We sell robots for teaching and research to universities, technical schools and small labs from a catalogue. They ask for one machine that drives about a room and handles everyday things: a mobile manipulator with a wheeled base, one seven-axis arm and a five-finger right hand.

1. We expect to sell 100 a year.
2. It passes gaps of 600 mm and weighs at most 60 kg.
3. The hand carries 4.5 kg at any reach. The base's top carries 50 kg more, and has M4 threads for customers' equipment.
4. The tool flange reaches at least 550 mm from the shoulder, and with the arm level at least 350 mm beyond the base's front edge.
5. The flange returns to a taught point within 0.5 mm.
6. It drives at 0.8 m/s or more on flat indoor floors. It climbs 5 degree ramps with 50 kg on top, and stands there without power.
7. It runs on 24 V, takes at most 700 W, and does two hours of mixed work on a charge.
8. It docks by itself on our charger, which gives 10 A. The charger's two sprung contacts stand one above the other, 27 mm apart, their middle 112 mm above the floor. Each presses with 20 N.
9. When power fails or someone hits the stop button, the arm doesn't sink and the hand doesn't let go. Afterwards the arm knows its angles without homing.
10. It sees obstacles over at least 180 degrees ahead, and cuts its drives when its front touches something.
11. Thumb and index finger pinch with 10 N when the hand is half closed.
12. Our other grippers fit its tool face: six M4 on a 49 mm circle.
13. No cable hangs outside the arm, and the joints stand dust and the odd splash.
14. A technician can change the battery without taking the covers off.

This is a premium product, but schools compare tenders, so money should go where the user notices it.

---

## What 4.5 kg in the hand means

Shoulder to elbow is 256 mm, elbow to wrist 210 and wrist to flange 144: 610 mm in all. The grasp lies 114 mm further out. With the arm level, the load alone therefore puts 4.5 × 9.81 × 0.724 = 32 N m on the shoulder. The arm's own weight adds about 16 N m (estimated). This case sizes the joints, and also decides whether the base tips.

## Choices that shape the machine

| Choice | Taken | Rejected, and why |
|---|---|---|
| Arm's place | 58 mm ahead of centre: the flange reaches 610 + 58 − 262 = 406 mm past the bumper | Centre: 348 mm, short of 350 |
| Drive | Two wheels on sprung arms | Rigid wheels: at a 5 degree ramp's foot they hang 189 × 217 / 406 × tan 5° = 8.8 mm clear |
| Support | Six casters, one far ahead and one far behind | The four side casters alone: load and arm tip with about 45 N m over the front pair, and a 37 kg base holds with 37 × 9.81 × 0.092 = 33 |
| Reducers | Strain-wave | Planetary: 10 arcmin of backlash is 1.8 mm at 610 mm |
| Finger drive | Self-locking screw actuators | Tendons on motors let go without current |

## Keeping the base on its feet

Straight ahead, the front caster touches the floor 189 mm from the centre when it trails. About it, the base's weight holds with 69 N m and the arm's foot and shoulder housing with 4. The load and the rest of the arm take 36. The sprung tyres carry 71 N each and take another 27. With the base at the low end of its estimated mass, about 10 N m remains, and some 3 toward the gap beside the front caster. So the controller has to help: the base drives with a loaded hand only inside 450 mm; further out it stands, and the hand moves slowly. Ballast low at the rear must keep it standing even with a bare deck, the springs fully set and the base facing down a 5 degree ramp, where the load alone takes 4.5 × 9.81 × 0.52 × sin 5° = 2 N m more; a tilt test has to size it, within the 8 to 15 kg left below 60, which the larger wrist and the scanner share.

This is also why the chassis plate is steel. It weighs about 7 kg; in aluminium it would be 4.6 kg lighter, and cost 4.6 × 9.81 × 0.189 = 8.5 N m of that reserve.

The swing arms trail from pivots 155 mm ahead of the axles and 45 mm above the floor, so driving forward presses the tyres down. The wheels drop 16 mm and rise 9.4. Each spring stands on a screw set from below: 71 N on a tyre for a bare deck, 137 N for 50 kg. At a friction of 0.5 the full setting gives 2 × 0.5 × 137 / (1 − 0.5 × 45 / 155) = 160 N of thrust. The ramp asks 100 × 9.81 × sin 5° = 85 N (94 with full ballast), plus some 30 N for the casters. That is 4 N m a wheel, and the hub motors are rated at 8.

## Seven joints from three modules

Each joint is a cylinder with motor, brake, reducer, crossed-roller bearing and driver. It slides into a bored link until its collar seats. Rated torque is motor × ratio × 0.7, for example 0.85 × 100 × 0.7 = 60 N m; the smallest module's reducer limits it to 10.

| Joints | Module | Needed, N m | Rated / peak | Brake × ratio | Bearing's tilting limit |
|---|---|---|---|---|---|
| J1, J2 | 76 mm | 48 at J2 | 60 / 107 | 80 | 210 |
| J3, J4 | 64 mm | 26 | 30 / 56 | 44 | 105 |
| J5, J6 | 51 mm | 13 | 10 / 25 | 20 | 42 |
| J7 | 51 mm | 1.5 | 10 / 25 | 20 | 42 |

J5 and J6 exceed their rating with the full load held level, so they may do that only briefly. A larger wrist would load every joint before it. Still, both need the 64 mm module; J2 to J4 and tipping have to be worked out again.

Two absolute magnetic rings per joint give the rotor's angle and tell which of its turns it is on, so nothing needs homing. For that, no joint may turn through more than one circle: J7 too is kept within ±178 degrees, as with ±360 its rings couldn't tell which circle it is in.

The links are hollow castings. Where the upper arm's neck is slimmest, about 53 by 23 mm outside, 48 N m gives some 13 MPa. Sand-cast A356 yields at about 80 even untreated, a factor of six for notches and fatigue. Pouring, not strength, sets the 3.2 mm wall.

## Six actuators for twelve finger joints

Each finger's actuator pulls its first segment, and a crossed link curls the second. The thumb has one actuator to bend and one to swing. At stall, 150 N on a 7.3 mm lever gives 1.1 N m at a half-closed finger's knuckle, about 11 N at its pad (estimated).

## Making a hundred a year

| Pieces | Material | Process, and what it asks |
|---|---|---|
| Chassis plate, shelf, bumper rail | mild steel S235 | laser-cut; the rail rolled and welded on |
| Stand | mild steel S235 | laser-cut, folded and welded |
| Deck | aluminium 6061-T6 | laser-cut, counterbored, tapped |
| Skirt, rim | ABS | injection-moulded, 3 mm wall, 0.7 degrees of draft |
| Foot, six links | aluminium A356 | sand-cast round a core, with 1.6 mm stock at the bores |
| Module housings, flanges | aluminium 6061-T6 | turned |
| Motor shafts, keeper rings | 42CrMo4 | turned, ground at the fits |
| Swing arms, finger carriers | aluminium 6061-T6 | milled |
| Palm frame | steel S355 | laser-cut, bent once |
| Finger segments, hand shells, joint caps, charging plate | PA12 | powder-printed, without tools; pin holes reamed |
| Bumper, grip pads | EPDM | pressed in moulds |

Hub motors, casters, battery, computer, sensors, reducers, bearings and finger actuators are bought.

## Stopping, seeing and wiring

Two contactors in series feed the drives. Each contact of the stop button opens one, so either alone cuts wheels and arm, and all nine spring-applied brakes fall in. A ribbon switch inside the hollow bumper opens both.

The lidar looks out of a slot between skirt and rim. The slot's back wall lies 136 mm behind it, which leaves about 230 degrees.

Supply enters the arm through a 30 mm hole in the deck, under the foot. Plus, minus and a bus pair run from driver to driver through a tube in each joint. Leads are soldered and threaded on the bench, so no plug has to pass a tube.

## Building and servicing it

Wheels, casters and posts go on the chassis plate, then the wired shelf, the shells and the deck. The battery comes in from below. Arm modules are run in beforehand and fitted from J1 outward: plug the lead, slide the module in, drive the radial screws, stretch a rubber band over them. The hand comes last, and its plug mates as it slides on.

Fuses lie behind the charging plate. The battery drops out on its tray after four screws, but the base must first be raised, and up to 60 kg is too much to heave up by hand. So a stand comes with each robot: two steel tracks on rubber feet, 140 mm high and 255 apart, with lips, end stops and a 5 degree ramp, 140 / tan 5° = 1600 mm long. Two flat bars under the level part, their tops at most 8 mm above the floor, tie the tracks together. The base drives up at a crawl, with the arm folded and the hand empty, and its middle casters hang between the tracks. Under them the battery on its tray, 112 mm high, slides out over the bars with 140 − 8 − 112 = 20 mm to spare. With a flat battery two people push the base up, against about 170 N, or 260 with the springs fully set.

## Check against the brief

- **100 a year:** the processes suit it, but cost and assembly hours have to be worked out, and with them whether the money goes where the user notices it. The shell moulds are the largest outlay.
- **Width:** met, 524 mm over the bumper.
- **Mass:** 45 to 52 kg estimated, without ballast, larger wrist and scanner; to be weighed.
- **4.5 kg at any reach:** missed as a lasting load. J5 and J6 hold it level only for a short time, and the tipping reserve needs a test. It must lie in the closed hand: a pinch of 11 N at a friction of 0.5 holds 1.1 kg. Whether the closed fingers bear 4.5 kg, 11 N on each, has to be tested before release.
- **50 kg on top, M4 threads:** the threads are met, 20 open ones, and the springs can be set for the load. How far the deck, which overhangs its posts in front, and the 4 mm shelf under them bend has to be worked out. With that setting and a bare deck, the loaded arm would tip the base.
- **Reach:** met, 610 and 406 mm.
- **Return within 0.5 mm:** to be tested; 1 arcmin at one joint is 0.18 mm.
- **Speed:** met, 1 m/s.
- **Ramp:** met. The wheels drop 16 mm where the ramp's foot asks 8.8, and the brakes hold 2 × 5 / 0.07 = 143 N against 85 (94 with full ballast). Facing downhill the tyres grip with less, 2 × 0.5 × 137 / (1 + 0.5 × 45 / 155) = 120 N, which is still enough.
- **700 W, two hours:** to be tested. 24 × 32 = 768 Wh lasts 2.6 h at 300 W. The fuses let wheels and arm draw 24 × (30 + 20) = 1200 W, so the controller must cap the total at 700.
- **Charger:** the contacts fit, 27 mm apart about 112 mm. Docking is to be tested: the base backs in at a crawl, and two rangers in the rim above the charging plate stop it for what they see nearer than the charger. They look 10 degrees to either side. Beside the plate they would look 22 degrees outward, and with beams of about 15 degrees each way (estimated) miss a leg right behind it. Whether they tell legs from the charger is to be tested. They sit 257 mm above the floor, and don't see a bag or a hand that lies close behind the base. Nor do they see a leg close behind its flanks: one 100 mm thick that stands 200 mm off the middle shows only from some 230 mm behind the base on. So while the base backs in, its thrust is also limited to 80 N: 40 for the contacts, 30 for the casters and 10 to spare. Set for a bare deck, the tyres push backward with only 2 × 0.5 × 71 / (1 + 0.5 × 45 / 155) = 62 N, so for a base that docks by itself the springs must always be set harder, to at least 92 N a tyre, which gives 80. The ballast, sized for fully set springs, covers that.
- **Power loss:** holding is met, by self-locking screws and by brakes of 80, 44 and 20 N m against 48, 26 and 13. How far the loaded arm drops before they close is still to be measured. Angles without homing are met for all seven joints.
- **Sight:** met at the lidar's height, about 230 degrees. Missed below it, where the depth camera looks over only 58 degrees and the three front rangers in the rim leave gaps: more cameras or low rangers must cover the rest.
- **Touch:** missed for anything that doesn't reach down to the bumper, 28 to 44 mm above the floor; how light a touch the bumper feels is to be tested. Skirt and rim must yield rearward onto switches; their travel has to be worked out. From 1 m/s the base skids on for some 0.3 m, so the sensors must slow it first. That takes a safety-rated scanner in the lidar's place; the slot may have to grow.
- **Pinch of 10 N:** to be tested; it is less with the hand open.
- **Tool face:** met, six M4 on 49 mm.
- **Cables:** met, none outside.
- **Dust and splashes:** to be tested.
- **Battery:** open until the stand is designed; with the base up on it, no cover has to come off.

## It can still tip and hit people

The model that follows doesn't yet have the ballast, larger wrist, scanner, added cameras or low rangers, yielding shells or stand. The stand holds up delivery, the others the release.

The reducers' cups are shorter than catalogue ones, to fit the links, and need a life test.

design.py (build123d, millimetres) builds the pieces and their assembly, and ends with product, the parts list, where each made piece names the folder of its shop programs. Its other words: bodies: what moves as one, the first standing still; joins: how the copies of a body hold; joints: a tree, each at 0 in the pose drawn; stops: copies that meet at the end of a range; loops: pins that close a linkage; couples: gears, screws, belts and cables; rolls: how it runs on the floor; springs: their two ends; cables: drawn only; order: each copy with the way it comes from, and how far; show: about six seconds of the product at work; along: threaded on before the wire is fixed; carries: the load of its use; yearly: how many are made in a year; spec: the ratings, loads, sizes and flows of such a product; drives: what moves each axis; tools: tool points with their payload. Part 1 of 5:

FILE: design.py
"""Mobile manipulator: a round differential-drive base, a seven-axis arm and a five-finger right hand."""
import math
from bisect import bisect
from collections import defaultdict, namedtuple
from dataclasses import dataclass
from functools import cache
from itertools import accumulate

from build123d import *


# ---------------------------------------------------------------- Pose and axes
ARM_POSE = (19, 40, -37, -102, 68, -74.3, 22)
ARM_RANGE = (178, 130, 178, 135, 178, 128, 178)  # all within one circle, which the encoder rings can tell
ARM_SPEED = (180, 180, 225, 225, 225, 225, 225)
ARM_AT = (0, -58)
SHOULDER_HEIGHT, UPPER_ARM, FOREARM, WRIST_LENGTH = 240.5, 256, 210, 144
ROLL_SEAMS = (136, 151, 130, 114)  # from the deck, the shoulder, the elbow and the wrist
SEAM_GAP = 0.3  # each link ends this far from the seam

# ---------------------------------------------------------------- Screws, to ISO 4762, 7380 and 10642
PITCH = {2: 0.4, 2.5: 0.45, 3: 0.5, 4: 0.7, 5: 0.8, 6: 1, 8: 1.25}
TAP_DRILL = {2: 1.6, 2.5: 2.05, 3: 2.5, 4: 3.3, 5: 4.2, 6: 5, 8: 6.8}
CLEAR = {2: 2.4, 2.5: 2.9, 3: 3.4, 4: 4.5, 5: 5.5, 6: 6.6, 8: 9}
CAP_HEAD = {2: 3.8, 2.5: 4.5, 3: 5.5, 4: 7, 5: 8.5, 6: 10, 8: 13}
BUTTON_HEAD = {2.5: (4.7, 1.4), 3: (5.7, 1.65), 4: (7.6, 2.2), 5: (9.5, 2.75)}
SUNK_HEAD = 2.24  # times the thread's diameter
KEY = {2: 1.5, 2.5: 2, 3: 2.5, 4: 3, 5: 4, 6: 5, 8: 6}
LEAD_IN = 0.3
EDGE_BREAK = 0.3  # on the cut edges of deck, chassis and bumper rail that a hand meets
SLIP = 0.04  # play of a spigot or a bonded seat, off the shaft
BEARING_FIT = 0.01  # k5 on a shaft
SEAT_PLAY = 0.02  # H6 round a ring that slides in; the seats are masked for anodising
PILOT_PLAY = 0.01  # H5 on h5, ground or fine-turned: each of the five pilots between circular spline and motor shaft, which so runs 0.021 off axis at worst


# ---------------------------------------------------------------- Joint modules
@dataclass(frozen=True)
class Size:
    """One size of joint module. Its axis is z, the output points to +z, and the seam between the links is z = 0."""
    name: str
    tube: float  # the link round it
    d: float
    band: float  # width of the black band
    band_at: float  # from the seam to the band's middle and its screws
    screw: float  # radial and stack screws
    circle: float  # bolt circle of the stack
    stack_screw: float  # length
    roller: tuple  # crossed-roller bearing: bore, outside, width
    roller_name: str
    brake_hold: float  # N m at the motor
    seal: tuple  # bore, outside
    ratio: int  # of the strain-wave set, which passes on 70%
    spline: tuple  # circular spline: outside, width
    cup: tuple  # flexspline: outside, length
    boss: tuple  # on the flexspline's floor: bore, outside
    cup_screw: tuple  # thread, length, bolt circle
    pin: tuple  # diameter and length of the pins that carry the torque
    flange_top: float
    hub_screw: tuple  # thread, length, bolt circle
    stator: tuple  # outside, bore, length
    motor_torque: tuple  # rated, peak, N m
    lead: float  # the motor's three leads in their sleeve
    bearing: tuple  # number, bore, outside
    shaft_bore: float
    hub_fit: float  # interference of the hubs on the shaft
    cable_tube: float
    wire: float  # outside diameter of each of the three that pass through the joint
    torque: tuple  # at the joint: rated, peak, N m
    grams: tuple  # stator, rotor, brake, circular spline, flexspline, wave generator, roller bearing
    dome: float  # a pitch joint's barrel, from the link's axis to its closed end
    seam: float  # and on the other side to its seam
    hub: float  # and to the face under the cap
    cap: float

    gear_end = property(lambda s: -s.roller[2] - s.cup[1])
    gear_middle = property(lambda s: s.gear_end + s.spline[1] / 2)
    wall_end = property(lambda s: s.gear_end - AIR - SEAL_WALL)
    wave_front = property(lambda s: s.gear_end + s.spline[1] - AIR)
    nose = property(lambda s: s.wave_front + AIR + BEARING_WIDTH)  # the motor shaft's front end, inside the cup
    boss_end = property(lambda s: -s.roller[2] - CUP_BOSS)
    has_keeper = property(lambda s: s.boss[1] < s.roller[0])  # the boss is too small to bear on the roller bearing's inner ring
    hub_end = property(lambda s: -s.roller[2] + (KEEPER_T if s.has_keeper else NIP))  # of the output flange
    cup_pin = property(lambda s: (s.pin[0], s.pin[1] + 2 * s.has_keeper))
    plate_front = property(lambda s: s.wall_end - 2 * WINDING_GAP - s.stator[2])
    brake_front = property(lambda s: s.plate_front - END_PLATE)
    brake_end = property(lambda s: s.brake_front - BRAKE_LENGTH)
    board_front = property(lambda s: s.brake_end - SPACER)
    seat_depth = property(lambda s: s.band_at + s.band / 2 + 3)


# The strain-wave sets are short cups that a gear maker cuts to the robot maker's own drawing: the catalogues' long cups are 6 to 7.5 longer than the links
# have room for. They are ordered for the modules' rated and peak torques. The roller bearings bear tilting moments of 210, 105 and 42 N m.
LARGE = Size("Large", 84, 76, 7.5, 7.5, 3, 66, 40, (35, 60, 10), "RB3510", 0.8, (41, 49), 100, (72, 7.5), (51, 21.5), (15, 31), (4, 20, 22), (4, 10), 12, (4, 10, 53),
             (60, 36, 17), (0.85, 2.0), 3.6, (6803, 17, 26), 13, 0.04, 12, 2, (60, 107), (175, 55, 130, 100, 22, 55, 130), 61.5, 19, 42, 69)
MEDIUM = Size("Medium", 72, 64, 6.5, 5.8, 2.5, 55, 35, (34, 50, 8), "34 x 50 x 8, thin section, C0 5 kN", 0.55, (40, 46), 80, (60, 6.5), (43, 20), (13, 27), (3, 16, 20), (3, 8), 11, (3, 10, 46),
              (50, 30, 15), (0.55, 1.2), 3.2, (6802, 15, 24), 11, 0.04, 10, 1.6, (30, 56), (110, 34, 90, 62, 14, 32, 60), 56, 18, 39, 60)
SMALL = Size("Small", 58, 51, 6.5, 5.8, 2.5, 42.5, 35, (20, 36, 8), "RB2008", 0.25, (26, 32), 80, (47.5, 6), (35.5, 17.5), (10, 23), (2.5, 16, 14.5), (2, 8), 10.5, (2.5, 10, 36),
             (38, 23, 14), (0.2, 0.45), 2.4, (6801, 12, 21), 9, 0.03, 8, 1.3, (10, 25), (58, 18, 52, 32, 9, 19, 40), 48.5, 19, 38, 49)
JOINT_SIZES = (LARGE, LARGE, MEDIUM, MEDIUM, SMALL, SMALL, SMALL)
AIR, WINDING_GAP, SEAL_WALL, SEAL_WIDTH, CUP_BOSS = 0.5, 0.3, 2, 2.5, 3
KEEPER_T, KEEPER_LIP, CLAMP_SPIGOT = 2.5, (2.5, 1.5), 2.3  # the lip's height and width; how far the clamp's spigot stands out of the boss
TUBE_GAP = 0.12  # round the cable tube in the clamp: the glue there only seals
NONIUS, NONIUS_TRACKS = (20, 34), 27  # the motor encoder's ring: bore and outside, and the circle between its two tracks
COLLAR = (1, 1.5)  # height and width of the rim on which a module stops in its link
BEARING_WIDTH, BEARING_LIP, WAVE_SPRING = 5, 1, 0.5
ROLLER_PROUD, RETAINER_TOP, ROLLER_WEB = 0.8, 2.8, 1.5
END_PLATE, END_PILOT, BRAKE_LENGTH, SPACER, BOARD = 2.5, 1.5, 8.5, 4.5, 1.6
SHAFT_TAIL, RING_FACE = 1.3, 3  # behind the brake: the motor shaft's end, and the encoder rings' faces
SPLINE_PINS_AT, HUB_PINS_AT = 30, 18  # degrees; two pins each
SCREWS_ROUND = 6
BRAKE_SCREWS_AT, BOARD_SCREWS_AT, LEAD_AT = 90, 40, 120  # degrees; the motor's leads pass at LEAD_AT
LEAD_PLAY, LEAD_SLOT = 0.6, (4, 5)  # the slot's width and depth
NIP = 0.1  # retainer and flange stand this far short, so that their screws clamp the roller bearing's rings at any width
FLAT, LINER, FLARE = 0.35, 0.3, 0.8  # depth of the shaft's driving flats; wall and mouth of the wires' sleeve
SOCKET_IN, SOCKET_OUT, SOCKET_TOOL, BRAKE_LEAD_AT = 240, 340, 178, 190  # degrees; the socket and the leads that are soldered on look to the axis
PADS_OUT = 5  # their pads lie further out than the socket's mouth, clear of the magnet rings
TIE, TIE_HEAD, TIE_HOLE, TIE_IN, WIRES_LIFT = (1.8, 0.8), 3, 2, 4.5, 0.7  # a cable tie's strap and head; it lies so far inside the pads; the wires' height in diameters
LINER_GROMMET = 6
BAND_GROOVE, BAND_THICK, BAND_STRETCH, HEAD_SUNK = 0.45, 1, 0.3, 0.04

# ---------------------------------------------------------------- Links: hollow castings
LINK_WALL, SHOULDER_WALL, CAST_STOCK, HUB_WEB = 3.2, 3.7, 1.6, 3.5
DOME_CROWN = 400  # radius of a barrel's closed end
CAP_WALL, CAP_SEAT, CAP_CROWN, CAP_LEDGE = 1.5, 1.2, 2.5, 2.5
GASKET, GASKET_FITTED = 2, 1.35  # foam under each cap
CABLE_SLOT, SLOT_ROOF, WIRES_UP, GROMMET = {LARGE: 14, MEDIUM: 12, SMALL: 12}, 0.8, 2.2, 11  # the way through the hub's web, which passes the next joint's plug
# A link's origin lies on its pitch axis, which is y; it runs along z. Its neck in rows: z, half width in x, from y, to y.
Link = namedtuple("Link", "pitch roll end corner blend crotch thicker rows")  # thicker: what the wall gains in the neck
SHOULDER = Link(LARGE, LARGE, ROLL_SEAMS[0] - SHOULDER_HEIGHT, 15, 14, (12, -51), 0,
                ((-109, 42, -42, 42), (-88, 42, -42, 42), (-78, 38, -43, 35), (-68, 32, -45, 18), (-57, 27, -48, 4), (-46, 26, -53, 0), (-25, 27, -60.5, -2), (0, 27, -60.5, -2)))
UPPER_LINK = Link(LARGE, MEDIUM, ROLL_SEAMS[1], 8.5, 12, (17.8, 44.5), 0.55,
                  ((0, 26, 24, 41.5), (30, 26, 24, 41.5), (43, 26, 22, 41.5), (54, 28, 6, 40.5), (66, 31, -17, 39), (78, 34.5, -32, 37), (92, 36, -36, 36), (154, 36, -36, 36)))
ELBOW = Link(MEDIUM, MEDIUM, ROLL_SEAMS[1] - UPPER_ARM, 14, 14, (11, -45), 0.2,
             ((-108, 36, -36, 36), (-92, 36, -36, 36), (-78, 32, -39, 29), (-64, 28, -42, 14), (-52, 26, -45, 3), (-40, 25, -49, -1), (-20, 26, -54.5, -2), (0, 26, -54.5, -2)))
FORE_LINK = Link(MEDIUM, SMALL, ROLL_SEAMS[2], 7.5, 10, (16.8, 38.5), 0.55,
                 ((0, 22, 23, 38.5), (25, 22, 23, 38.5), (37, 22, 21, 38.5), (47, 23, 6, 37), (57, 25, -14, 34), (67, 28, -26.5, 31), (78, 29, -29, 29), (133, 29, -29, 29)))
WRIST = Link(SMALL, SMALL, ROLL_SEAMS[2] - FOREARM, 13, 10, (8, -36), 0,
             ((-83, 29, -29, 29), (-70, 29, -29, 29), (-61, 26, -31, 22), (-52, 22, -34, 8), (-43, 20, -38, 0), (-34, 20, -41, -3), (-18, 21, -46.5, -4), (0, 21, -46.5, -4)))
HAND_LINK = Link(SMALL, SMALL, ROLL_SEAMS[3], 6, 8, (17.8, 31), 0.55,
                 ((0, 18, 23, 37.5), (20, 18, 23, 37.5), (30, 18, 21, 37.5), (38, 20, 6, 36), (45, 24, -15, 33), (52.5, 28, -27, 31), (62, 29, -29, 29), (117, 29, -29, 29)))
LINKS = (SHOULDER, UPPER_LINK, ELBOW, FORE_LINK, WRIST, HAND_LINK)

# ---------------------------------------------------------------- Foot and its panel
FOOT_FLARE = ((54.8, 9), (53.4, 20), (49.6, 34), (46.2, 48), (44.1, 62), (43.1, 78))  # radius, height
FOOT_D, FOOT_CIRCLE, FOOT_SEAT, FOOT_RECESS = 110, 100, 8, 11
FOOT_SCREWS_AT = (75, 138, -138, -75)  # degrees from the front
FOOT_PINS, FOOT_PIN = ((-45, 13), (45, 13)), (5, 12)  # they locate the foot on the deck
PANEL_W, PANEL_H, PANEL_T, PANEL_Y, PANEL_Z = 71, 74, 2, -43.5, 0.5
PANEL_WINDOW = (57, 5, 68)  # width, from z, to z
PANEL_SCREWS = [(x, z) for x in (-32, 32) for z in (8, 71)]
ROUND_SOCKETS, POWER_BUTTON, ANTENNA_AT = ((-17, 26), (-17, 49)), (14.5, 25), (-17, 64)
NETWORK_AT, NETWORK_SIZE, USB_AT, USB_SIZE = (11, 47), (31, 14), ((2.5, 63), (18.5, 63)), (13.5, 6)
SOCKET_DEPTH, BUTTON_DEPTH = 21, 24  # behind the panel, with their solder tails: a push-pull socket of size 2B, and a latching 16 mm button
NETWORK_HIGH, USB_HIGH = 16.5, 15  # upright RJ45 and USB-A, above their board
PORT_GAP, PORT_SCREWS = 13, ((-2, 57), (23, 57))  # the port board carries them, close behind the panel
PORT_OUTLINE = [(-6.5, 39, 1), (4, 39, 1), (4, 33.5, 1), (27.5, 33.5, 1), (27.5, 65.5, 1), (-6.5, 65.5, 1)]
STACK_AT, STACK_SIZE, STACK_SOCKET = (16, 37.3), (16, 4), 4.3  # the header between the two boards, and its socket's height
CONTROLLER_SIZE, CONTROLLER_Z, CONTROLLER_GAP = (55, 53), 32.5, 30  # behind the tails of sockets and button, and below J1's driver
CONTROLLER_SCREWS, CONTROLLER_FOOT, PORT_FOOT = ((-23, 10), (23, 10), (0, 35)), 8, 5.5  # the standoffs and their feet
RADIO_AT, RADIO_SOCKET = (2, 49.5), (7.5, 53.7, 2.4)  # the module on its front
CONTROLLER_IN, CONTROLLER_LOGIC, CONTROLLER_OUT = (-2, 19), (10, 17), (-14, 37.5)  # sockets on its back
FOOT_CLOCK, PORTS_UNDER = 300, -26  # J1 is turned so that its motor's and brake's solder joints lie at the rear; ahead of this y its driver is bare, over the port board

# ---------------------------------------------------------------- Tool flange and wrist of the hand
TOOL_LENGTH = WRIST_LENGTH - ROLL_SEAMS[3]
TOOL_CIRCLE, TOOL_ROOM, TOOL_FACE, TOOL_PILOT = 49, 40, 4, 24
TOOL_PORTS_Z, TOOL_PORTS_AT = 20, (270, 330, 30)
ADAPTER_T, ADAPTER_SPIGOT, ADAPTER_NOTCH, CABLE_BORE = 9, (38, 9), (8.5, 4.5), 12
CUFF_LENGTH, CUFF_TOP, CUFF_SCREWS_Z = 15, 54, 4.5
CUFF_BORE, WRIST_NOSE = 20, (9, 6)  # the hand's plug, and what of it enters the adapter's socket

# ---------------------------------------------------------------- Hand: z to the fingers, the palm looks to -x, the thumb lies at -y
PALM_ROWS = ((15, -27, 27, -27, 27, 2), (30, -23, 22, -29, 29, 2.3), (48, -19, 17.5, -37, 37, 3.2), (72, -17.5, 16.5, -41, 41, 4.4),
             (100, -16.5, 16.5, -42, 42, 5), (124, -15.5, 16, -41.5, 41.5, 5))  # z, from x, to x, from y, to y, fullness
PALM_WALL, PAD = 1.6, 1.5
FRAME_X, FRAME_T = 9, 3  # the palm's frame
FINGERS = {"index": -30, "middle": -10, "ring": 10, "little": 30}
KNUCKLE = (2, 135)  # x, z
GRASP = (-35, 0, 105)  # the middle of what the fingers close on
FINGER_POSE, FINGER_RANGE = 80, 85
FINGER_W, FORK_GAP, TONGUE_W, LINK_SLOT = 15, 10, 9.5, 3.5
PROXIMAL, DISTAL = 33, 45
# Pins of a finger's crossed linkage, as x and z from the joint before them
CRANK, GROUND_PIN, CURL_PIN = (-5.4, 4.9), (4.5, 4.5), (-4.2, 4.2)
PIN, ROOT_PIN, LINK_T = 2, 2.5, 1.5
CRANK_PIN = 3  # hardened; at stall the thumb's bends with 220 MPa and bears on its seats with 17, a finger's with 140 and 14
THUMB_KNUCKLE_PIN = 3  # hardened; it runs on through the cheeks, which carry the actuator's pull down to the thumb's root
TIGHT, FREE = -0.03, 0.03  # reamed so far off a dowel pin's size: to hold it in PA12, and to turn on it
PIN_TIGHT, PIN_FREE = PIN + TIGHT, PIN + FREE
TIP_SLOT, TIP_WIRE, TIP_COIL, TIP_LEG = (-1.25, 2.75), 0.3, (3.2, 0.95, 2.6), 10  # for link and torsion spring; the coil's mean diameter, from and to y
ACTUATOR_CASE, ACTUATOR_OPEN, ROD_D, EYE = (13, 11, 6, 43), 60, 3.2, (5, 3)
SWING_AXIS, THUMB_Z, THUMB_REACH, SWING_CRANK, SWING_ANCHOR = (-8, -27), 58, 19, (4.8, 6.3), (-4, 28)
SWING_POSE, SWING_RANGE, THUMB_LEAN, THUMB_POSE, THUMB_RANGE = 39, (15, 90), 24, 13, 32  # at 90 the thumb faces the index finger
THUMB_BASE, THUMB_MIDDLE, THUMB_TIP = 55, 24, 36
THUMB_GROUND, THUMB_ANCHOR = (8.5, -1), (-6.5, 0)  # pins of its link and its actuator on the swivel
THUMB_SECTION, THUMB_INSIDE = (-15.4, 11.5, 22.6), 19.4  # from x, to x, width; width inside
ROOT_BOSS, KNUCKLE_BOSS = (7, 0.7), (5, 1.8)  # across and high: outside the thumb's cheeks at its root, and inside them at its knuckle
CHANNEL_GAP, CHANNEL_T, CHANNEL_BACK = 16, 2, 3
CHANNEL_END, TAIL_SLOT = 23.5, (4, 0)  # beyond this y only a slot, so wide and down to this x, holds the swing actuator's tail

# ---------------------------------------------------------------- Base: its front looks to -y
BASE_D, DECK_Z, GROUND_CLEARANCE = 505, 280, 28
SHELL, DRAFT = 3, 0.7
SHELL_FILLET = SHELL / 2  # in the shells' inside corners
SKIRT_GATE, RIM_GATE = (0, 15), (0, -42)  # the rim's gate stands free over the lidar's slot
GATE_WELL = (14, 1)  # in the rim's underside, it clears the skirt's gate: its floor's diameter and its depth
SLOT_FLOOR, SLOT_SLOPE, SLOT_EDGE, SLOT_BACK, RIM_Z = 196, 2.5, 7, -30, 240
RIM_D, RIM_TOP, DECK_D, DECK_T = 499, 278.5, 491, 8
CAMERA_Z, CAMERA_EYES, CAMERA_EYE, CAMERA_FACE, CAMERA_RECESS = 168, (-28, 2, 27), 14, -241, (46, 64, 159.5)  # recess: half widths, floor
LIDAR_WINDOW, LIDAR_Y, LIDAR_PLATE_Z = (63, -213, -127), -166, 195
SERVICE_PORT, SERVICE_AT = (11, 21), (-202, -70)
FRONT_LIGHT, REAR_LIGHT, LIGHT_SLANT = (15.5, 76, 165, 183), (116, 244, 216, 232), 28  # from and to degrees, from and to z
LIGHT_GAP, CARRIER_T, LIGHT_SPACER, LED_TAPE = 12, 1, 4, (10, 1.5)  # from a diffuser to its carrier; the foam's height; the tape's width and thickness
RANGERS_AT, RANGER_Z, RANGER_BEZEL, RANGER_EYES, RANGER_HOLE = (-55, 0, 55), 257, (51, 23), 27, 18
REAR_RANGERS_AT = (170, 190)  # they watch the way to the charger, and lie so close together that no leg fits between their beams
BUMPER_SIZE, BUMPER_SPAN = (9.5, 16), 194
BUMPER_HOLLOW, BUMPER_SWITCH, SWITCH_SPAN, BUMPER_LEAD_AT = (6, 10), (4, 8), 184, 95  # depth and height; the ribbon switch in it
CHARGE_PLATE, CHARGE_Z, CONTACT, CONTACT_PITCH = (140, 78, 3), 112, (32, 8, 6), 27
HATCH = (104, 46)  # the charging plate covers it; fuses and plugs lie behind it
SENSOR_GAP = 2.5  # from the skirt to camera and lidar: a bump closes the skirt on its rail first
STOP_AT, SWITCH_AT, BUTTONS_Z = 150, 210, 190
DECK_POSTS = [*((x, y) for x in (-225, 225) for y in (-10, 10)), (-10, 225), (10, 225), (-66, 0), (66, 0)]
RIM_BOSSES, BOSS_FLOOR = ((-116, -160), (116, -160), (-148, 146), (148, 146)), 259
DECK_SCREWS = ((-66, -130), (66, -130), (-66, 134), (66, 134), (167, -59), (184, -59))  # bright and flush, they blank the threads for a column
DECK_M4 = ([(s * x, y) for s in (-1, 1) for x, y in ((182, 28), (152, -32), (101, 195), (222, 38), (120, 71), (120, -73), (119, 173))]
           + [(-191, 9), (-181, -31), (169, 21), (149, 26), (136, 31), (216, 69)])
CHASSIS_Z, CHASSIS_T, CHASSIS_D, SHELF_Z, SHELF_T, SHELF_D = 70, 8, 490, 151, 4, 482
HAND_HOLE = ((0, -120), (88, 96))  # in the chassis, under the lidar's screws
RAIL_T, RAIL_SPAN = 3, 180
POST_D, FRAME_POSTS = 16, [(s * x, y) for x, y in ((208, -88), (208, 88), (60, -130), (105, 154)) for s in (-1, 1)]
PILLARS = ((-212, 70), (212, 70), (-60, 212), (60, 212))
WHEEL_D, WHEEL_W, TRACK, AXLE_D, WHEEL_WINDOW = 140, 45, 340, 16, (108, 198, 78)  # window: from x, to x, half length
WHEEL_BRAKE = (84, 16.5)  # its housing on the hub motor's inner side
ARM_X, ARM_T, PIVOT, DROOP, BUMP = 110, 22, (-155, 45), 6, 3.5
SPRING_Y, SPRING_SEAT, SPRING_CUP, PRELOAD_SCREW = -77, 71, (23, 3, 16, 12), (8, 45)  # the cup's flange and spigot, each across and high
SPRING_D, SPRING_WIRE, SPRING_FREE, SPRING_COILS = 22, 2.5, 92, 9
# The arms trail from low pivots, so that driving forward presses the wheels down. Each spring, of 6 N/mm, stands on a screw that is set from below
# for the job, and the casters carry the rest. As drawn, for a bare deck, a tyre carries 71 N; 22 mm further in, for 50 kg on the deck, 137 N.
# At a friction of 0.7 the tyres then brake with 83 and 160 N, where a ramp of 5 degrees asks 64 and 116; at 0.5 they climb with as much.
# Each wheel's brake holds 5 N m without current, where that ramp asks 3 with the full load.
BLOCK, BLOCK_PITCH, BUSH = 30, 20, (10, 14, 2.8)
CASTER_ROWS = (-106, 110)  # they swivel clear of a hanging tyre, which swings to the rear
CASTERS = [(s * 174, y) for s in (-1, 1) for y in CASTER_ROWS] + [(0, -203), (0, 203)]  # four supporting and two auxiliary, all on the floor
CASTER_HOLES, CASTER_WHEEL, CASTER_TRAIL = 38, 50, 14
BATTERY, BATTERY_Y, TRAY_Z, TRAY_T, TRAY_FLANGE, STRAP_W = (178, 200, 110), 45, 30, 2, 108, 40
BATTERY_PAD, BATTERY_GAP = 3, 2  # foam between the strap and the battery
BATTERY_LUG, BATTERY_PLUG = (40, 21, 25), (30, 8, 12)  # on its rear end; the plug looks up
# Bought boxes on the shelf and under it: x, y, length, width, height
BOXES = {"Wheel driver": (-108, 68, 150, 97, 31), "Computer": (110, 68, 103, 90, 35), "Shunt regulator": (-148, 138, 56, 36, 30), "Converter": (110, -105, 60, 40, 22),
         "Inertial sensor": (0, -70, 44, 30, 14)}
HUNG = {"Battery socket": (0, BATTERY_Y + 111, 40, 20, 29), "Fuse box": (-18, 196, 56, 36, 45), "Skirt socket": (45, 190, 24, 30, 45), "Precharge resistor": (150, 95, 28, 15, 14),
        "Precharge relay": (120, 68, 28, 28, 25)}
CONTACTORS, EAR_T = [(s * 150, 128, 44, 40, 42) for s in (-1, 1)], 2.5
BASE_BOARD_AT, BASE_BOARD, BASE_SPACER = (-10, 170), (100, 50), 7
SHELF_HOLES = ((-92, 180, 30), (92, 180, 30), (-140, -30, 20), (140, -30, 20))  # cable ways: x, y, diameter


# ================================================================ Features
def polar(r, degrees):
    return r * math.cos(math.radians(degrees)), r * math.sin(math.radians(degrees))


def round_about(circle, start=0, count=SCREWS_ROUND):
    return [polar(circle / 2, start + 360 * k / count) for k in range(count)]


def tan(degrees):
    return math.tan(math.radians(degrees))


def corners(x0, x1, y0, y1, r=0):
    return [(x0, y0, r), (x1, y0, r), (x1, y1, r), (x0, y1, r)]


def outline(points, plane=Plane.XY):
    """A sketch through corners (x, y) or (x, y, radius)."""
    with BuildSketch() as sketch:
        Polygon(*[p[:2] for p in points], align=None)
        for x, y, r in (p for p in points if len(p) > 2 and p[2]):
            fillet(sketch.vertices().sort_by_distance((x, y, 0))[0], r)
    return plane * sketch.sketch.face()


def slab(points, start, end, plane=Plane.XY, mode=Mode.ADD):
    """Extrudes an outline from start to end along its plane's normal."""
    extrude(outline(points, plane.offset(start)), end - start, dir=plane.z_dir, mode=mode)


def rod(d, start, end, at=(0, 0), plane=Plane.XY, mode=Mode.ADD):
    add(Solid.make_cylinder(d / 2, end - start, Plane(plane.from_local_coords((*at, start)), plane.x_dir, plane.z_dir)), mode=mode)


def lathe(profile, at=Location(), mode=Mode.ADD, arc=360):
    """Revolves a profile of (radius, z) about the z axis of at."""
    revolve(at * outline(profile, Plane.XZ), Axis.Z.located(at), arc, mode=mode)


def ring(bore, outside, start, end):
    return [(bore / 2, start), (outside / 2, start), (outside / 2, end), (bore / 2, end)]


def soft_ring(bore, outside, start, end):
    return broken([(*p, LEAD_IN) for p in ring(bore, outside, start, end)])


def broken(profile):
    """A profile whose corners (r, z, size) are chamfered."""
    out = []
    for k, p in enumerate(profile):
        if len(p) == 2:
            out.append(p)
            continue
        for q in (profile[k - 1], profile[(k + 1) % len(profile)]):
            t = p[2] / math.dist(p[:2], q[:2])
            out.append((p[0] + t * (q[0] - p[0]), p[1] + t * (q[1] - p[1])))
    return out


def folded(path, t):
    """The section of a strip t thick, left of a square-cornered path, bent with an inside radius of t."""
    ways = [((b[0] - a[0]) / math.dist(a, b), (b[1] - a[1]) / math.dist(a, b)) for a, b in zip(path, path[1:])]
    near, far = [], []
    for p, u, v in zip(path, [ways[0], *ways], [*ways, ways[-1]]):
        left, share = round(u[0] * v[1] - u[1] * v[0]), t if u != v else t / 2
        near.append((*p, (0, 2 * t, t)[left]))
        far.append((p[0] - share * (u[1] + v[1]), p[1] + share * (u[0] + v[0]), (0, t, 2 * t)[left]))
    return near + far[::-1]


UP, DOWN = (0, 0, 1), (0, 0, -1)
SIDE = Plane((0, 0, 0), (1, 0, 0), (0, -1, 0))  # sketches in x and z, extruded toward -y
# kind: clear, ream or tap; sink: diameter of a countersink; counter: diameter and depth of a counterbore
Bore = namedtuple("Bore", "at along d depth kind through sink counter", defaults=("clear", True, 0, None))


def bore_profile(hole):
    r, end = hole.d / 2, hole.depth + 0.2 * hole.through
    if hole.sink:
        mouth = [(hole.sink / 2, -1.5), (hole.sink / 2, 0), (r, hole.sink / 2 - r)]
    elif hole.counter:
        mouth = [(hole.counter[0] / 2, -0.2), (hole.counter[0] / 2, hole.counter[1]), (r, hole.counter[1])]
    else:
        mouth = [(r, -0.2)]
    if hole.through:
        return [(0, mouth[0][1]), *mouth, (r, end), (0, end)]
    floor = [(r, end)]
    if hole.kind == "tap":
        r, end = TAP_DRILL[hole.d] / 2, end + 2 * PITCH[hole.d]
        floor += [(r, hole.depth), (r, end)]
    return [(0, mouth[0][1]), *mouth, *floor, (0, end + r / tan(59))]


def drill(holes):
    tools = [Solid.revolve(outline(bore_profile(h), Plane.XZ), 360, Axis.Z).moved(Plane(h.at, z_dir=h.along).location) for h in holes]
    add(tools, mode=Mode.SUBTRACT)


def sunk(at, along, thread, depth):
    return Bore(at, along, CLEAR[thread], depth, sink=SUNK_HEAD * thread + 2 * HEAD_SUNK)


def radially(r, z, start=30, count=SCREWS_ROUND, frame=Location()):
    """Mouths and inward directions of a row of radial holes."""
    turns = [frame * Rot(0, 0, start + 360 * k / count) * Pos(r, 0, z) for k in range(count)]
    return [(tuple(t.position), tuple(-Plane(t).x_dir)) for t in turns]


def superellipse(z, x0, x1, y0, y1, n, count=32):
    bend = lambda v: math.copysign(abs(v) ** (2 / n), v)
    fine = [Vector((x0 + x1) / 2 + (x1 - x0) / 2 * bend(c), (y0 + y1) / 2 + (y1 - y0) / 2 * bend(s), z) for c, s in (polar(1, k) for k in range(361))]
    return closed_spline(fine, count)


def evenly(marks, count):
    """count + 1 even steps along rising marks, each as an index and the share of the way to the next."""
    spots = [(min(bisect(marks, s := marks[-1] * k / count), len(marks) - 1) - 1, s) for k in range(count + 1)]
    return [(i, (s - marks[i]) / (marks[i + 1] - marks[i])) for i, s in spots]


def closed_spline(fine, count):
    """A smooth wire in four quarters, through evenly spaced points of a fine closed polyline."""
    run = [0, *accumulate((b - a).length for a, b in zip(fine, fine[1:]))]
    points = [fine[i] + (fine[i + 1] - fine[i]) * t for i, t in evenly(run, count)[:-1]] + fine[:1]
    way = lambda k: (8 * (points[(k + 1) % count] - points[(k - 1) % count]) - points[(k + 2) % count] + points[(k - 2) % count]) / 12
    n = count // 4
    return Wire([Edge.make_spline(points[k:k + n + 1], [way(k), way(k + n)], parameters=list(range(n + 1)), scale=False) for k in range(0, count, n)])


def through_rows(rows):
    """A function of z that passes smoothly through the rows, and never overshoots them."""
    rates = [[(v - u) / (b[0] - a[0]) for u, v in zip(a, b)] for a, b in zip(rows, rows[1:])]
    slopes = [rates[0], *([2 * p * q / (p + q) if p * q > 0 else 0 for p, q in zip(a, b)] for a, b in zip(rates, rates[1:])), rates[-1]]
    heights = [row[0] for row in rows]

    def row_at(z):
        k = min(max(bisect(heights, z) - 1, 0), len(rows) - 2)
        h = heights[k + 1] - heights[k]
        t = min(max((z - heights[k]) / h, 0), 1)
        return [(1 + 2 * t) * (1 - t) ** 2 * a + t * (1 - t) ** 2 * h * p + t * t * (3 - 2 * t) * b + t * t * (t - 1) * h * q
                for a, b, p, q in zip(rows[k][1:], rows[k + 1][1:], slopes[k][1:], slopes[k + 1][1:])]
    return row_at


def sculpted(rows, inset=0, past=0, count=12):
    """A loft along z through rows (z, from x, to x, from y, to y, fullness); inset gives the room inside a wall."""
    row_at, first, last = through_rows(rows), rows[0][0] - past, rows[-1][0] + past
    sections = []
    for z in (first + (last - first) * k / (count - 1) for k in range(count)):
        x0, x1, y0, y1, n = row_at(z)
        sections.append(superellipse(z, x0 + inset, x1 - inset, y0 + inset, y1 - inset, n))
    return Solid.make_loft(sections)


# ================================================================ Standard parts
@cache
def make_screw(standard, d, length):
    tip = [(0, -length), (0.39 * d, -length), (d / 2, 0.11 * d - length)]
    if standard == "ISO4762":
        top, head = d, [(d / 2, 0), (CAP_HEAD[d] / 2, 0), (CAP_HEAD[d] / 2, 0.9 * d), (CAP_HEAD[d] / 2 - 0.1 * d, d)]
    elif standard == "ISO7380":
        across, top = BUTTON_HEAD[d]
        head = [(d / 2, 0), (across / 2, 0), (across / 2, 0.15 * top), (0.45 * across, 0.4 * top), (0.42 * d, top)]
    elif standard == "ISO10642":
        top, head = 0, [(d / 2, (1 - SUNK_HEAD) * d / 2), (SUNK_HEAD * d / 2, 0)]
    elif standard == "TAPPING":
        tip, top = [(0, -length), (0.1 * d, -length), (d / 2, 0.8 * d - length)], 0.83 * d
        head = [(d / 2, 0), (0.95 * d, 0), (0.95 * d, 0.48 * d), (0.64 * d, top)]
    else:
        top, head = 0, [(d / 2, 0)]
    with BuildPart() as screw:
        lathe([*tip, *head, (0, top)])
        slab(round_about(KEY.get(d, 0.8 * d) * (1.155 if standard == "ISO4762" else 0.78)), top - 0.4 * d, top, mode=Mode.SUBTRACT)
    return screw.part


@cache
def make_pin(d, length):
    """ISO 2338 m6, or ISO 8750 as fitted."""
    r = (d + 0.01) / 2
    with BuildPart() as pin:
        lathe(broken([(0, 0), (r, 0, 0.1 * d), (r, length, 0.1 * d), (0, length)]))
    return pin.part


@cache
def make_ring(bore, outside, start, end, section=ring):
    """A bearing ring, seal, spacer, magnet ring or other plain ring."""
    with BuildPart() as part:
        lathe(section(bore, outside, start, end))
    return part.part


@cache
def make_pillar(thread, across, length):
    with BuildPart() as pillar:
        slab(round_about(across * 1.155), 0, length)
        rod(thread, 0, length, mode=Mode.SUBTRACT)
    return pillar.part


# ================================================================ Joint module
def bearing_housing_profile(s):
    r, seat, front, back = (s.d - SLIP) / 2, (s.roller[1] + PILOT_PLAY) / 2, -ROLLER_PROUD, s.gear_middle + 0.2
    web, room, spline_face, rim = s.roller[1] / 2 - 2.5, s.circle / 2 - s.screw - 0.2, s.gear_end + s.spline[1], s.d / 2 + COLLAR[0]
    return broken([(seat, front, LEAD_IN), (rim, front, 0.2), (rim, front - COLLAR[1]), (r, front - COLLAR[1]), (r, back, LEAD_IN), (s.spline[0] / 2, back, LEAD_IN), (s.spline[0] / 2, spline_face),
                   (room, spline_face), (room, -s.roller[2] - ROLLER_WEB), (web, -s.roller[2] - ROLLER_WEB), (web, -s.roller[2]), (seat, -s.roller[2])])


def spline_pins(s):
    """Two spring pins take the reducer's reaction into the bearing housing."""
    return [(x, y, s.gear_end + s.spline[1] - s.pin[1] / 2) for x, y in round_about(s.circle - 1, SPLINE_PINS_AT, 2)]


def bearing_housing_holes(s):
    spline_face = s.gear_end + s.spline[1]
    return ([Bore((x, y, -ROLLER_PROUD), DOWN, CLEAR[s.screw], -ROLLER_PROUD - spline_face) for x, y in round_about(s.circle)]
            + [Bore((x, y, spline_face), UP, s.pin[0], s.pin[1] / 2 + AIR, through=False) for x, y, _ in spline_pins(s)]
            + [Bore(at, way, s.screw, (s.d - s.roller[1]) / 2, "tap") for at, way in radially(s.d / 2, -s.band_at)])


@cache
def make_bearing_housing(s):
    """Carries the crossed-roller bearing, and takes the link's radial screws."""
    with BuildPart() as housing:
        lathe(bearing_housing_profile(s))
        drill(bearing_housing_holes(s))
    return housing.part


def motor_housing_profile(s):
    r, pilot, stator, seat = s.d / 2 - 0.5, s.spline[0] / 2, s.stator[0] / 2, shaft_seal(s)[1] / 2
    front, back, wall = s.gear_middle - 0.2, s.plate_front - END_PILOT, s.gear_end - AIR
    return broken([(pilot, front, LEAD_IN), (r, front, LEAD_IN), (r, back, LEAD_IN), (pilot, back, LEAD_IN), (pilot, s.plate_front), (stator, s.plate_front, LEAD_IN),
                   (stator, s.wall_end - WINDING_GAP), (stator - 1.5, s.wall_end - WINDING_GAP), (stator - 1.5, s.wall_end), (seat, s.wall_end),
                   (seat, wall, LEAD_IN), (s.cup[0] / 2 + 0.75, wall), (s.cup[0] / 2 + 0.75, s.gear_end), (pilot, s.gear_end)])


def motor_housing_holes(s):
    return ([Bore((x, y, s.gear_end), DOWN, s.screw, s.stack_screw - RETAINER_TOP + s.gear_end + 1.2, "tap", False) for x, y in round_about(s.circle)]
            + [Bore((x, y, s.plate_front), UP, s.screw, 6.5, "tap", False) for x, y in round_about(s.circle, BRAKE_SCREWS_AT, 3)])


@cache
def make_motor_housing(s):
    with BuildPart() as housing:
        lathe(motor_housing_profile(s))
        drill(motor_housing_holes(s))
        slab(corners(s.stator[0] / 2 - 3, s.d / 2 + 3, -LEAD_SLOT[0] / 2, LEAD_SLOT[0] / 2), s.plate_front - 2, s.plate_front + LEAD_SLOT[1], Plane.XY.rotated((0, 0, LEAD_AT)), Mode.SUBTRACT)
    return housing.part


def retainer_profile(s):
    r, under, seat = s.d / 2 - 0.5, NIP - ROLLER_PROUD, (s.roller[1] + SEAT_PLAY) / 2
    return broken([(s.seal[1] / 2, RETAINER_TOP, LEAD_IN), (r, RETAINER_TOP, 0.2), (r, under, 0.2), (seat, under, LEAD_IN), (seat, 0), (s.seal[1] / 2, 0)])


def retainer_holes(s):
    return [sunk((x, y, RETAINER_TOP), DOWN, s.screw, RETAINER_TOP + ROLLER_PROUD) for x, y in round_about(s.circle)]


@cache
def make_retainer(s):
    """Clamps the outer ring of the crossed-roller bearing, and holds the grease seal."""
    with BuildPart() as retainer:
        lathe(retainer_profile(s))
        drill(retainer_holes(s))
    return retainer.part


def output_flange_profile(s):
    """Where there is no keeper ring, its own hub centres the cup clamp."""
    r, hub, way, under = (s.d - SLIP) / 2, (s.roller[0] - (SEAT_PLAY if s.has_keeper else PILOT_PLAY)) / 2, s.cable_tube / 2, RETAINER_TOP + AIR
    tube, floor = way + SLIP / 2, CLAMP_SPIGOT - s.roller[2] + AIR
    mouth = [(tube, s.hub_end, LEAD_IN)] if s.has_keeper else [(s.boss[0] / 2, s.hub_end, LEAD_IN), (s.boss[0] / 2, floor), (tube, floor, LEAD_IN)]
    return broken([(way - 1, s.flange_top, FLARE), (r, s.flange_top, LEAD_IN), (r, under, LEAD_IN), (s.seal[0] / 2, under), (s.seal[0] / 2, 0, LEAD_IN), (hub, 0),
                   (hub, s.hub_end, LEAD_IN), *mouth, (tube, 0), (way - 1, 0)])


def cup_screw_seat(s):
    return s.cup_screw[1] + clamp_floor(s) + 0.2


def cup_pins(s):
    """Three spring pins share the peak torque with the screws' friction."""
    return [(x, y, s.boss_end + 0.2) for x, y in round_about(s.cup_screw[2], 30, 3)]


def hub_pins(s):
    """Two spring pins clock a pitch joint's link on the flange, and share its torque."""
    return [(x, y, s.flange_top + HUB_WEB - 0.2 - s.pin[1]) for x, y in round_about(s.hub_screw[2], HUB_PINS_AT, 2)]


def output_flange_holes(s, roll=False):
    """The seam lets dust and splashes in behind the flange, so no hole that stays open goes through it."""
    thread = s.cup_screw[0]
    holes = ([Bore((x, y, s.flange_top), DOWN, CLEAR[thread], s.flange_top - s.hub_end, counter=(CAP_HEAD[thread] + 0.5, s.flange_top - cup_screw_seat(s))) for x, y in round_about(s.cup_screw[2])]
             + [Bore((x, y, s.hub_end), UP, s.pin[0], z + s.cup_pin[1] + LEAD_IN - s.hub_end, through=False) for x, y, z in cup_pins(s)])
    if roll:
        return holes + [Bore(at, way, s.screw, 6.5, "tap", False) for at, way in radially(s.d / 2, s.band_at)]
    return (holes + [Bore((x, y, s.flange_top), DOWN, s.hub_screw[0], s.flange_top - RETAINER_TOP - AIR, "tap") for x, y in round_about(s.hub_screw[2])]
            + [Bore((x, y, s.flange_top), DOWN, s.pin[0], s.flange_top - z, through=False) for x, y, z in hub_pins(s)])


@cache
def make_output_flange(s, roll=False):
    """A roll joint's takes the next link by radial screws, and a pitch joint's by axial ones."""
    with BuildPart() as flange:
        lathe(output_flange_profile(s))
        drill(output_flange_holes(s, roll))
    return flange.part


def keeper_profile(s):
    top, bore, recess, seat = -s.roller[2], s.boss[0] / 2, s.boss[1] / 2 + 0.15, (s.roller[0] - PILOT_PLAY) / 2
    lip, back = s.roller[0] / 2 + KEEPER_LIP[0], top - KEEPER_LIP[1]
    return broken([(bore, top, LEAD_IN), (recess, top), (recess, back, LEAD_IN), (lip, back, LEAD_IN), (lip, top), (seat, top), (seat, s.hub_end, LEAD_IN), (bore, s.hub_end, LEAD_IN)])


def boss_holes(s, z, depth):
    return [Bore((x, y, z), DOWN, CLEAR[s.cup_screw[0]], depth) for x, y in round_about(s.cup_screw[2])] + [Bore((x, y, z), DOWN, s.pin[0], depth) for x, y, _ in cup_pins(s)]


def keeper_holes(s):
    return boss_holes(s, s.hub_end, KEEPER_T)


@cache
def make_keeper(s):
    """Its lip holds the roller bearing's inner ring, and its bore centres the cup clamp in that ring. Its face is ground to suit, so that the lip nips by 0.02."""
    with BuildPart() as keeper:
        lathe(keeper_profile(s))
        drill(keeper_holes(s))
    return keeper.part


def clamp_floor(s):
    return s.nose + 0.6

def cup_clamp_profile(s):
    """Its face ends inside the boss, and leaves the diaphragm free."""
    seat, r, bore = (s.bearing[2] + PILOT_PLAY) / 2, s.bearing[2] / 2 + 3, (s.cable_tube + TUBE_GAP) / 2
    mouth, spigot, top = s.nose - BEARING_WIDTH, (s.boss[0] - PILOT_PLAY) / 2, CLAMP_SPIGOT - s.roller[2]
    return broken([(bore, top, LEAD_IN), (spigot, top, LEAD_IN), (spigot, s.boss_end), (r, s.boss_end, r - s.boss[1] / 2 + LEAD_IN), (r, mouth, LEAD_IN), (seat, mouth, LEAD_IN),
                   (seat, s.nose), (seat - 1, s.nose), (seat - 1, clamp_floor(s)), (bore, clamp_floor(s))])


def cup_clamp_holes(s):
    return [Bore((x, y, s.boss_end), DOWN, s.cup_screw[0], s.boss_end - clamp_floor(s), "tap") for x, y in round_about(s.cup_screw[2])]


@cache
def make_cup_clamp(s):
    """Clamps the flexspline's boss from inside, and seats the motor shaft's front bearing, whose seals keep the grease out of the shaft's bore.
    Its spigot, ground with that seat in one chucking, centres both bearing and flexspline on the output."""
    with BuildPart() as clamp:
        lathe(cup_clamp_profile(s))
        drill(cup_clamp_holes(s))
    return clamp.part


def shaft_end(s):
    """Its diameter under the brake's hub."""
    return s.bearing[1] - 1


def wave_seat(s):
    """Its diameter under the wave generator and the shaft seal."""
    return s.bearing[1] + 1


def shaft_seal(s):
    return wave_seat(s), wave_seat(s) + 6


def motor_shaft_profile(s):
    bore, end, wave = s.shaft_bore / 2, (shaft_end(s) + s.hub_fit) / 2, (wave_seat(s) + s.hub_fit) / 2
    seat, middle = (s.bearing[1] + BEARING_FIT) / 2, s.bearing[1] / 2 + 1.5 - SLIP / 2
    shoulder, rotor, back, brake = s.nose - BEARING_WIDTH, s.wall_end - 1.5, s.brake_end - SHAFT_TAIL, s.plate_front - BEARING_WIDTH - 2
    return broken([(bore, s.nose), (seat, s.nose, LEAD_IN), (seat, shoulder), (wave, shoulder, 0.2), (wave, rotor), (middle, rotor, 0.2), (middle, s.plate_front, 0.2),
                   (seat, s.plate_front), (seat, brake, 0.2), (end, brake), (end, back, LEAD_IN), (bore, back)])


def shaft_flats(s):
    """Diameter, from and to z: under the wave generator, which stops on their ends, and under the brake's hub."""
    return (wave_seat(s), s.gear_end, s.nose - BEARING_WIDTH), (shaft_end(s), s.brake_end - SHAFT_TAIL, s.plate_front - BEARING_WIDTH - 2)


def flats(d, start, end, mode, play=0):
    for side in (-1, 1):
        slab(corners(*sorted((side * (d / 2 - FLAT + play), side * (d / 2 + 1))), -3, 3), start, end, mode=mode)


@cache
def make_motor_shaft(s):
    with BuildPart() as shaft:
        lathe(motor_shaft_profile(s))
        for span in shaft_flats(s):
            flats(*span, Mode.SUBTRACT)
    return shaft.part


def end_plate_profile(s):
    r, seat, floor = (s.spline[0] - SLIP) / 2, s.bearing[2] / 2, s.plate_front - BEARING_WIDTH - WAVE_SPRING
    slide = seat + SLIP / 2  # the rear bearing floats under its wave spring
    return broken([(slide, s.plate_front, LEAD_IN), (r, s.plate_front, LEAD_IN), (r, s.brake_front, 0.2), (seat + 2 - SLIP / 2, s.brake_front), (seat + 2 - SLIP / 2, floor - BEARING_LIP, LEAD_IN),
                   (seat - 2, floor - BEARING_LIP), (seat - 2, floor), (slide, floor)])


def lead_way(s):
    return polar(s.circle / 2 - 0.5, LEAD_AT)


def end_plate_holes(s):
    return ([Bore((x, y, s.plate_front), DOWN, CLEAR[s.screw], END_PLATE) for x, y in round_about(s.circle, BRAKE_SCREWS_AT, 3)]
            + [Bore((*lead_way(s), s.plate_front), DOWN, s.lead + LEAD_PLAY, END_PLATE)])


@cache
def make_end_plate(s):
    with BuildPart() as plate:
        lathe(end_plate_profile(s))
        drill(end_plate_holes(s))
    return plate.part


@cache
def make_cable_tube(s):
    """Shields the wires, and brings the output's angle back to the board."""
    with BuildPart() as tube:
        lathe(ring(s.cable_tube - 2, s.cable_tube, s.brake_end - RING_FACE, 0))
    return tube.part


@cache
def make_liner(s):
    """The wires twist in it, clear of the metal."""
    r, back, top = (s.cable_tube - 2 - SLIP) / 2, s.brake_end - RING_FACE, s.flange_top
    with BuildPart() as liner:
        lathe([(r - LINER, back), (r, back), (r, top - FLARE), (r + FLARE, top), (r + FLARE - LINER - 0.1, top), (r - LINER, top - FLARE + 0.1)])
    return liner.part


def board_screws(s):
    return round_about(s.circle - 1, BOARD_SCREWS_AT, 3)


def socket_mouth(s):
    """Radius and z at which the wires leave a driver's socket."""
    return round(0.23 * s.spline[0]), s.board_front - BOARD - (1.3 if s is SMALL else 2.6)


def tie_places(s):
    """On the board's face, with x along the wires: one for the onward lead, and on the small driver one for the tool's leads."""
    r = socket_mouth(s)[0] + PADS_OUT - TIE_IN
    return [Rot(0, 0, -angle) * Pos(r, 0, BOARD) for angle in (SOCKET_OUT, SOCKET_TOOL)[:1 + (s is SMALL)]]


def tie_half(s):
    """From the middle wire to each of the tie's holes."""
    return 1.5 * s.wire + 0.3 + TIE[1] / 2


@cache
def make_driver_board(s):
    with BuildPart() as board:
        lathe(ring(s.cable_tube, math.floor(s.spline[0]), 0, BOARD))
        drill([Bore((x, -y, BOARD), DOWN, 2.7, BOARD) for x, y in board_screws(s)]
              + [Bore(tuple((at * Pos(0, side * tie_half(s))).position), DOWN, TIE_HOLE, BOARD) for at in tie_places(s) for side in (-1, 1)])
    return board.part


@cache
def make_tie(s):
    """Through two holes, it draws the wires down on the board between their solder joints and the length that twists."""
    (wide, thick), top = TIE, (WIRES_LIFT + 0.5) * s.wire + 0.2
    inner = tie_half(s) - thick / 2
    with BuildPart() as tie:
        slab(corners(-inner - thick, inner + thick, -BOARD - thick, top + thick, thick), -wide / 2, wide / 2, Plane.YZ)
        slab(corners(inner, inner + TIE_HEAD, 0, top + thick, 0.3), -TIE_HEAD / 2, TIE_HEAD / 2, Plane.YZ)
        slab(corners(-inner, inner, -BOARD, top), -TIE_HEAD, TIE_HEAD, Plane.YZ, Mode.SUBTRACT)
    return tie.part


TOOL_LEADS = ((1.6, (0, -1.5)), (1, (0.8, 1.35)), (1, (-0.8, 1.35)))  # diameter, and place in J7's liner


@cache
def make_liner_grommet(s, more=()):
    """It grips the wires where they leave a roll joint's liner, so that their twist doesn't reach the next plug."""
    top = s.flange_top - FLARE
    with BuildPart() as grommet:
        rod(s.cable_tube - 2 - SLIP - 2 * LINER, top - LINER_GROMMET, top)
        slab(centred((0, 0), (3 * s.wire + 0.5, s.wire + 0.1), r=s.wire / 2), 0, top, mode=Mode.SUBTRACT)
        for d, at in more:
            rod(d + 0.1, 0, top, at, mode=Mode.SUBTRACT)
    return grommet.part


@cache
def make_circular_spline(s):
    with BuildPart() as spline:
        lathe(soft_ring(s.cup[0] + 0.2, s.spline[0] - PILOT_PLAY, s.gear_end, s.gear_end + s.spline[1]))
        drill([Bore((x, y, s.gear_end), UP, CLEAR[s.screw], s.spline[1]) for x, y in round_about(s.circle)]
              + [Bore((x, y, s.gear_end), UP, s.pin[0], s.spline[1]) for x, y, _ in spline_pins(s)])
    return spline.part


@cache
def make_flexspline(s):
    r, bore, boss, top = s.cup[0] / 2, s.boss[0] / 2, s.boss[1] / 2, -s.roller[2]
    with BuildPart() as cup:
        lathe(broken([(bore, top), (boss, top), (boss, top - 2), (r, top - 2), (r, s.gear_end), (r - 0.6, s.gear_end), (r - 0.6, top - 2.6), (boss, top - 2.6),
                      (boss, s.boss_end), (bore, s.boss_end, LEAD_IN)]))
        drill(boss_holes(s, top, CUP_BOSS))
    return cup.part


@cache
def make_wave_generator(s):
    r, hub, top = s.cup[0] / 2 - 0.7, wave_seat(s) / 2, s.wave_front
    with BuildPart() as cam:
        lathe(broken([(hub, s.gear_end, LEAD_IN), (r, s.gear_end), (r, top), (r - 6, top), (r - 6, top - 1.5), (hub + 2, top - 1.5), (hub + 2, top), (hub, top)]))
        flats(wave_seat(s), s.gear_end, top, Mode.ADD, SLIP / 2)
    return cam.part


@cache
def make_stator(s):
    outside, bore, length = s.stator
    top = s.wall_end - WINDING_GAP
    with BuildPart() as stator:
        lathe(soft_ring(bore, outside - SLIP, top - length, top))
        for k in range(12):
            slab(corners(bore / 2 - 1, bore / 2 + 1.5, -0.75, 0.75), top - length, top, Plane.XY.rotated((0, 0, 30 * k + 15)), Mode.SUBTRACT)
    return stator.part


def make_rotor(s):
    return make_ring(s.bearing[1] + 3, s.stator[1] - 0.8, s.plate_front + 2, s.wall_end - 2)


def brake_holes(s):
    return [Bore((x, y, s.brake_end), UP, 2.5, BRAKE_LENGTH, "tap") for x, y in board_screws(s)]


@cache
def make_brake(s):
    """Coil, springs, armature and counter plate, with the room that the disc turns in."""
    r, bore, room = s.spline[0] / 2 - 0.1, s.bearing[2] / 2 + 2, s.circle / 2 - 3.5
    with BuildPart() as brake:
        lathe(broken([(bore, s.brake_front, LEAD_IN), (r, s.brake_front), (r, s.brake_end), (bore, s.brake_end), (bore, s.brake_end + 1.5), (room, s.brake_end + 1.5), (room, s.brake_end + 3.5),
                      (bore, s.brake_end + 3.5)]))
        drill([Bore((x, y, s.brake_end), UP, CLEAR[s.screw], BRAKE_LENGTH) for x, y in round_about(s.circle, BRAKE_SCREWS_AT, 3)]
              + [Bore((*lead_way(s), s.brake_end), UP, s.lead + LEAD_PLAY, BRAKE_LENGTH)] + brake_holes(s))
    return brake.part


@cache
def make_brake_disc(s):
    hub, r, z = shaft_end(s) / 2, s.circle / 2 - 4, s.brake_end
    with BuildPart() as disc:
        lathe([(hub, z), (hub + 2.5, z), (hub + 2.5, z + 1.7), (r, z + 1.7), (r, z + 3.3), (hub + 2.5, z + 3.3), (hub + 2.5, z + 4), (hub, z + 4)])
        flats(shaft_end(s), z, z + 4 - LEAD_IN, Mode.ADD, SLIP / 2)
    return disc.part


@cache
def make_motor_ring(s):
    """The motor encoder's ring, on a cup that reaches round the output's. Its two tracks of 32 and 31 pole pairs give the rotor's angle at once after any power cut;
    the output's ring then only has to tell the motor's turn, to 1.8 degrees."""
    hub, z, (bore, r) = (shaft_end(s) + s.hub_fit + SLIP) / 2, s.brake_end, (d / 2 for d in NONIUS)
    with BuildPart() as magnet:
        lathe([(hub, z), (hub + 2.5, z), (hub + 2.5, z - 0.4), (r, z - 0.4), (r, z - RING_FACE), (bore, z - RING_FACE), (bore, z - SHAFT_TAIL), (hub, z - SHAFT_TAIL)])
    return magnet.part


def make_wave_spring(s):
    """It preloads the rear bearing's outer ring."""
    return make_ring(s.bearing[2] - 4, s.bearing[2] - 0.5, s.plate_front - BEARING_WIDTH - WAVE_SPRING, s.plate_front - BEARING_WIDTH)


def make_seal(s):
    return make_ring(*s.seal, RETAINER_TOP - SEAL_WIDTH, RETAINER_TOP, soft_ring)


def make_shaft_seal(s):
    """It keeps the reducer's grease from the motor and the brake."""
    return make_ring(*shaft_seal(s), s.gear_end - AIR - SEAL_WIDTH, s.gear_end - AIR, soft_ring)


def make_output_ring(s):
    return make_ring(s.cable_tube + SLIP, NONIUS[0] - 1, s.brake_end - RING_FACE, s.brake_end - SHAFT_TAIL - 0.4)


def make_roller_ring(s, outer):
    bore, outside, width = s.roller
    middle = (bore + outside) / 2
    return make_ring(*((middle + 0.1, outside) if outer else (bore, middle - 0.1)), -width, 0, soft_ring)


@cache
def make_ball_ring(s, outer):
    """The outer ring carries the ball set, which runs in the inner ring's groove."""
    _, bore, outside = s.bearing
    r, gap, middle = bore / 2 + 1.45, 0.05 * outer, BEARING_WIDTH / 2
    race = [(r + gap, BEARING_WIDTH), (r + gap, middle + 1.2 - gap), (r - 0.5 + gap, middle + 0.7 - gap), (r - 0.5 + gap, middle - 0.7 + gap), (r + gap, middle - 1.2 + gap), (r + gap, 0)]
    seat = (outside if outer else bore) / 2
    with BuildPart() as part:
        lathe(broken([(seat, 0, LEAD_IN), (seat, BEARING_WIDTH, LEAD_IN), *race]))
    return part.part


@cache
def make_band(s):
    """Rubber, stretched over a row of radial screws."""
    bore = s.tube - 2 * (BAND_GROOVE + BAND_STRETCH)
    with BuildPart() as band:
        lathe(ring(bore, bore + 2 * BAND_THICK, 0.1 - s.band / 2, s.band / 2 - 0.1))
    return band.part


# ================================================================ Links
def has_barrel(link):
    """Links 1, 3 and 5 end in a barrel that holds a pitch module; the others begin with a hub on its flange."""
    return link.end < 0


def link_depth(link, wall):
    """How far a point lies outside the link's skin: a round-ended barrel or hub, blended into the neck."""
    s, row_at, barrel = link.pitch, through_rows(link.rows), has_barrel(link)
    table = {k: row_at(k / 2) for k in range(-260, 360)}

    def depth(x, y, z):
        across = math.hypot(x, z) - s.tube / 2 + link.corner
        along = (-y - s.dome + (x * x + z * z - (s.tube / 2 - 5) ** 2) / (2 * DOME_CROWN) if barrel else y - s.hub) + link.corner
        drum = math.hypot(max(across, 0), max(along, 0)) + min(max(across, along), 0) - link.corner
        k = math.floor(2 * z)
        (a0, p0, q0), (a1, p1, q1), t = table[k], table[k + 1], 2 * z - k
        a, b, c = a0 + t * (a1 - a0), (q0 - p0 + t * (q1 - p1 - q0 + p0)) / 2, (q0 + p0 + t * (q1 + p1 - q0 - p0)) / 2
        u, v = x / a, (y - c) / b
        g = math.hypot(u, v) or 1e-6
        rise = 2 * u * u * (a1 - a0) / a + v * v * (q1 - p1 - q0 + p0) / b + v * (q1 + p1 - q0 - p0) / b
        neck = (g - 1) * g / (math.hypot(u / a, v / b, rise) or 1e-6) + max(z + 12 if barrel else 12 - z, 0) ** 2 / 25
        fade = (s.seam - 9 - y, y + s.dome + 4 - wall) if barrel else (y - s.seam + 2, s.hub - y + 3)
        blend = link.blend * min(max(min(fade) / 12, 0.01), 1)
        return min(drum, neck) - max(blend - abs(drum - neck), 0) ** 2 / (4 * blend)
    return depth
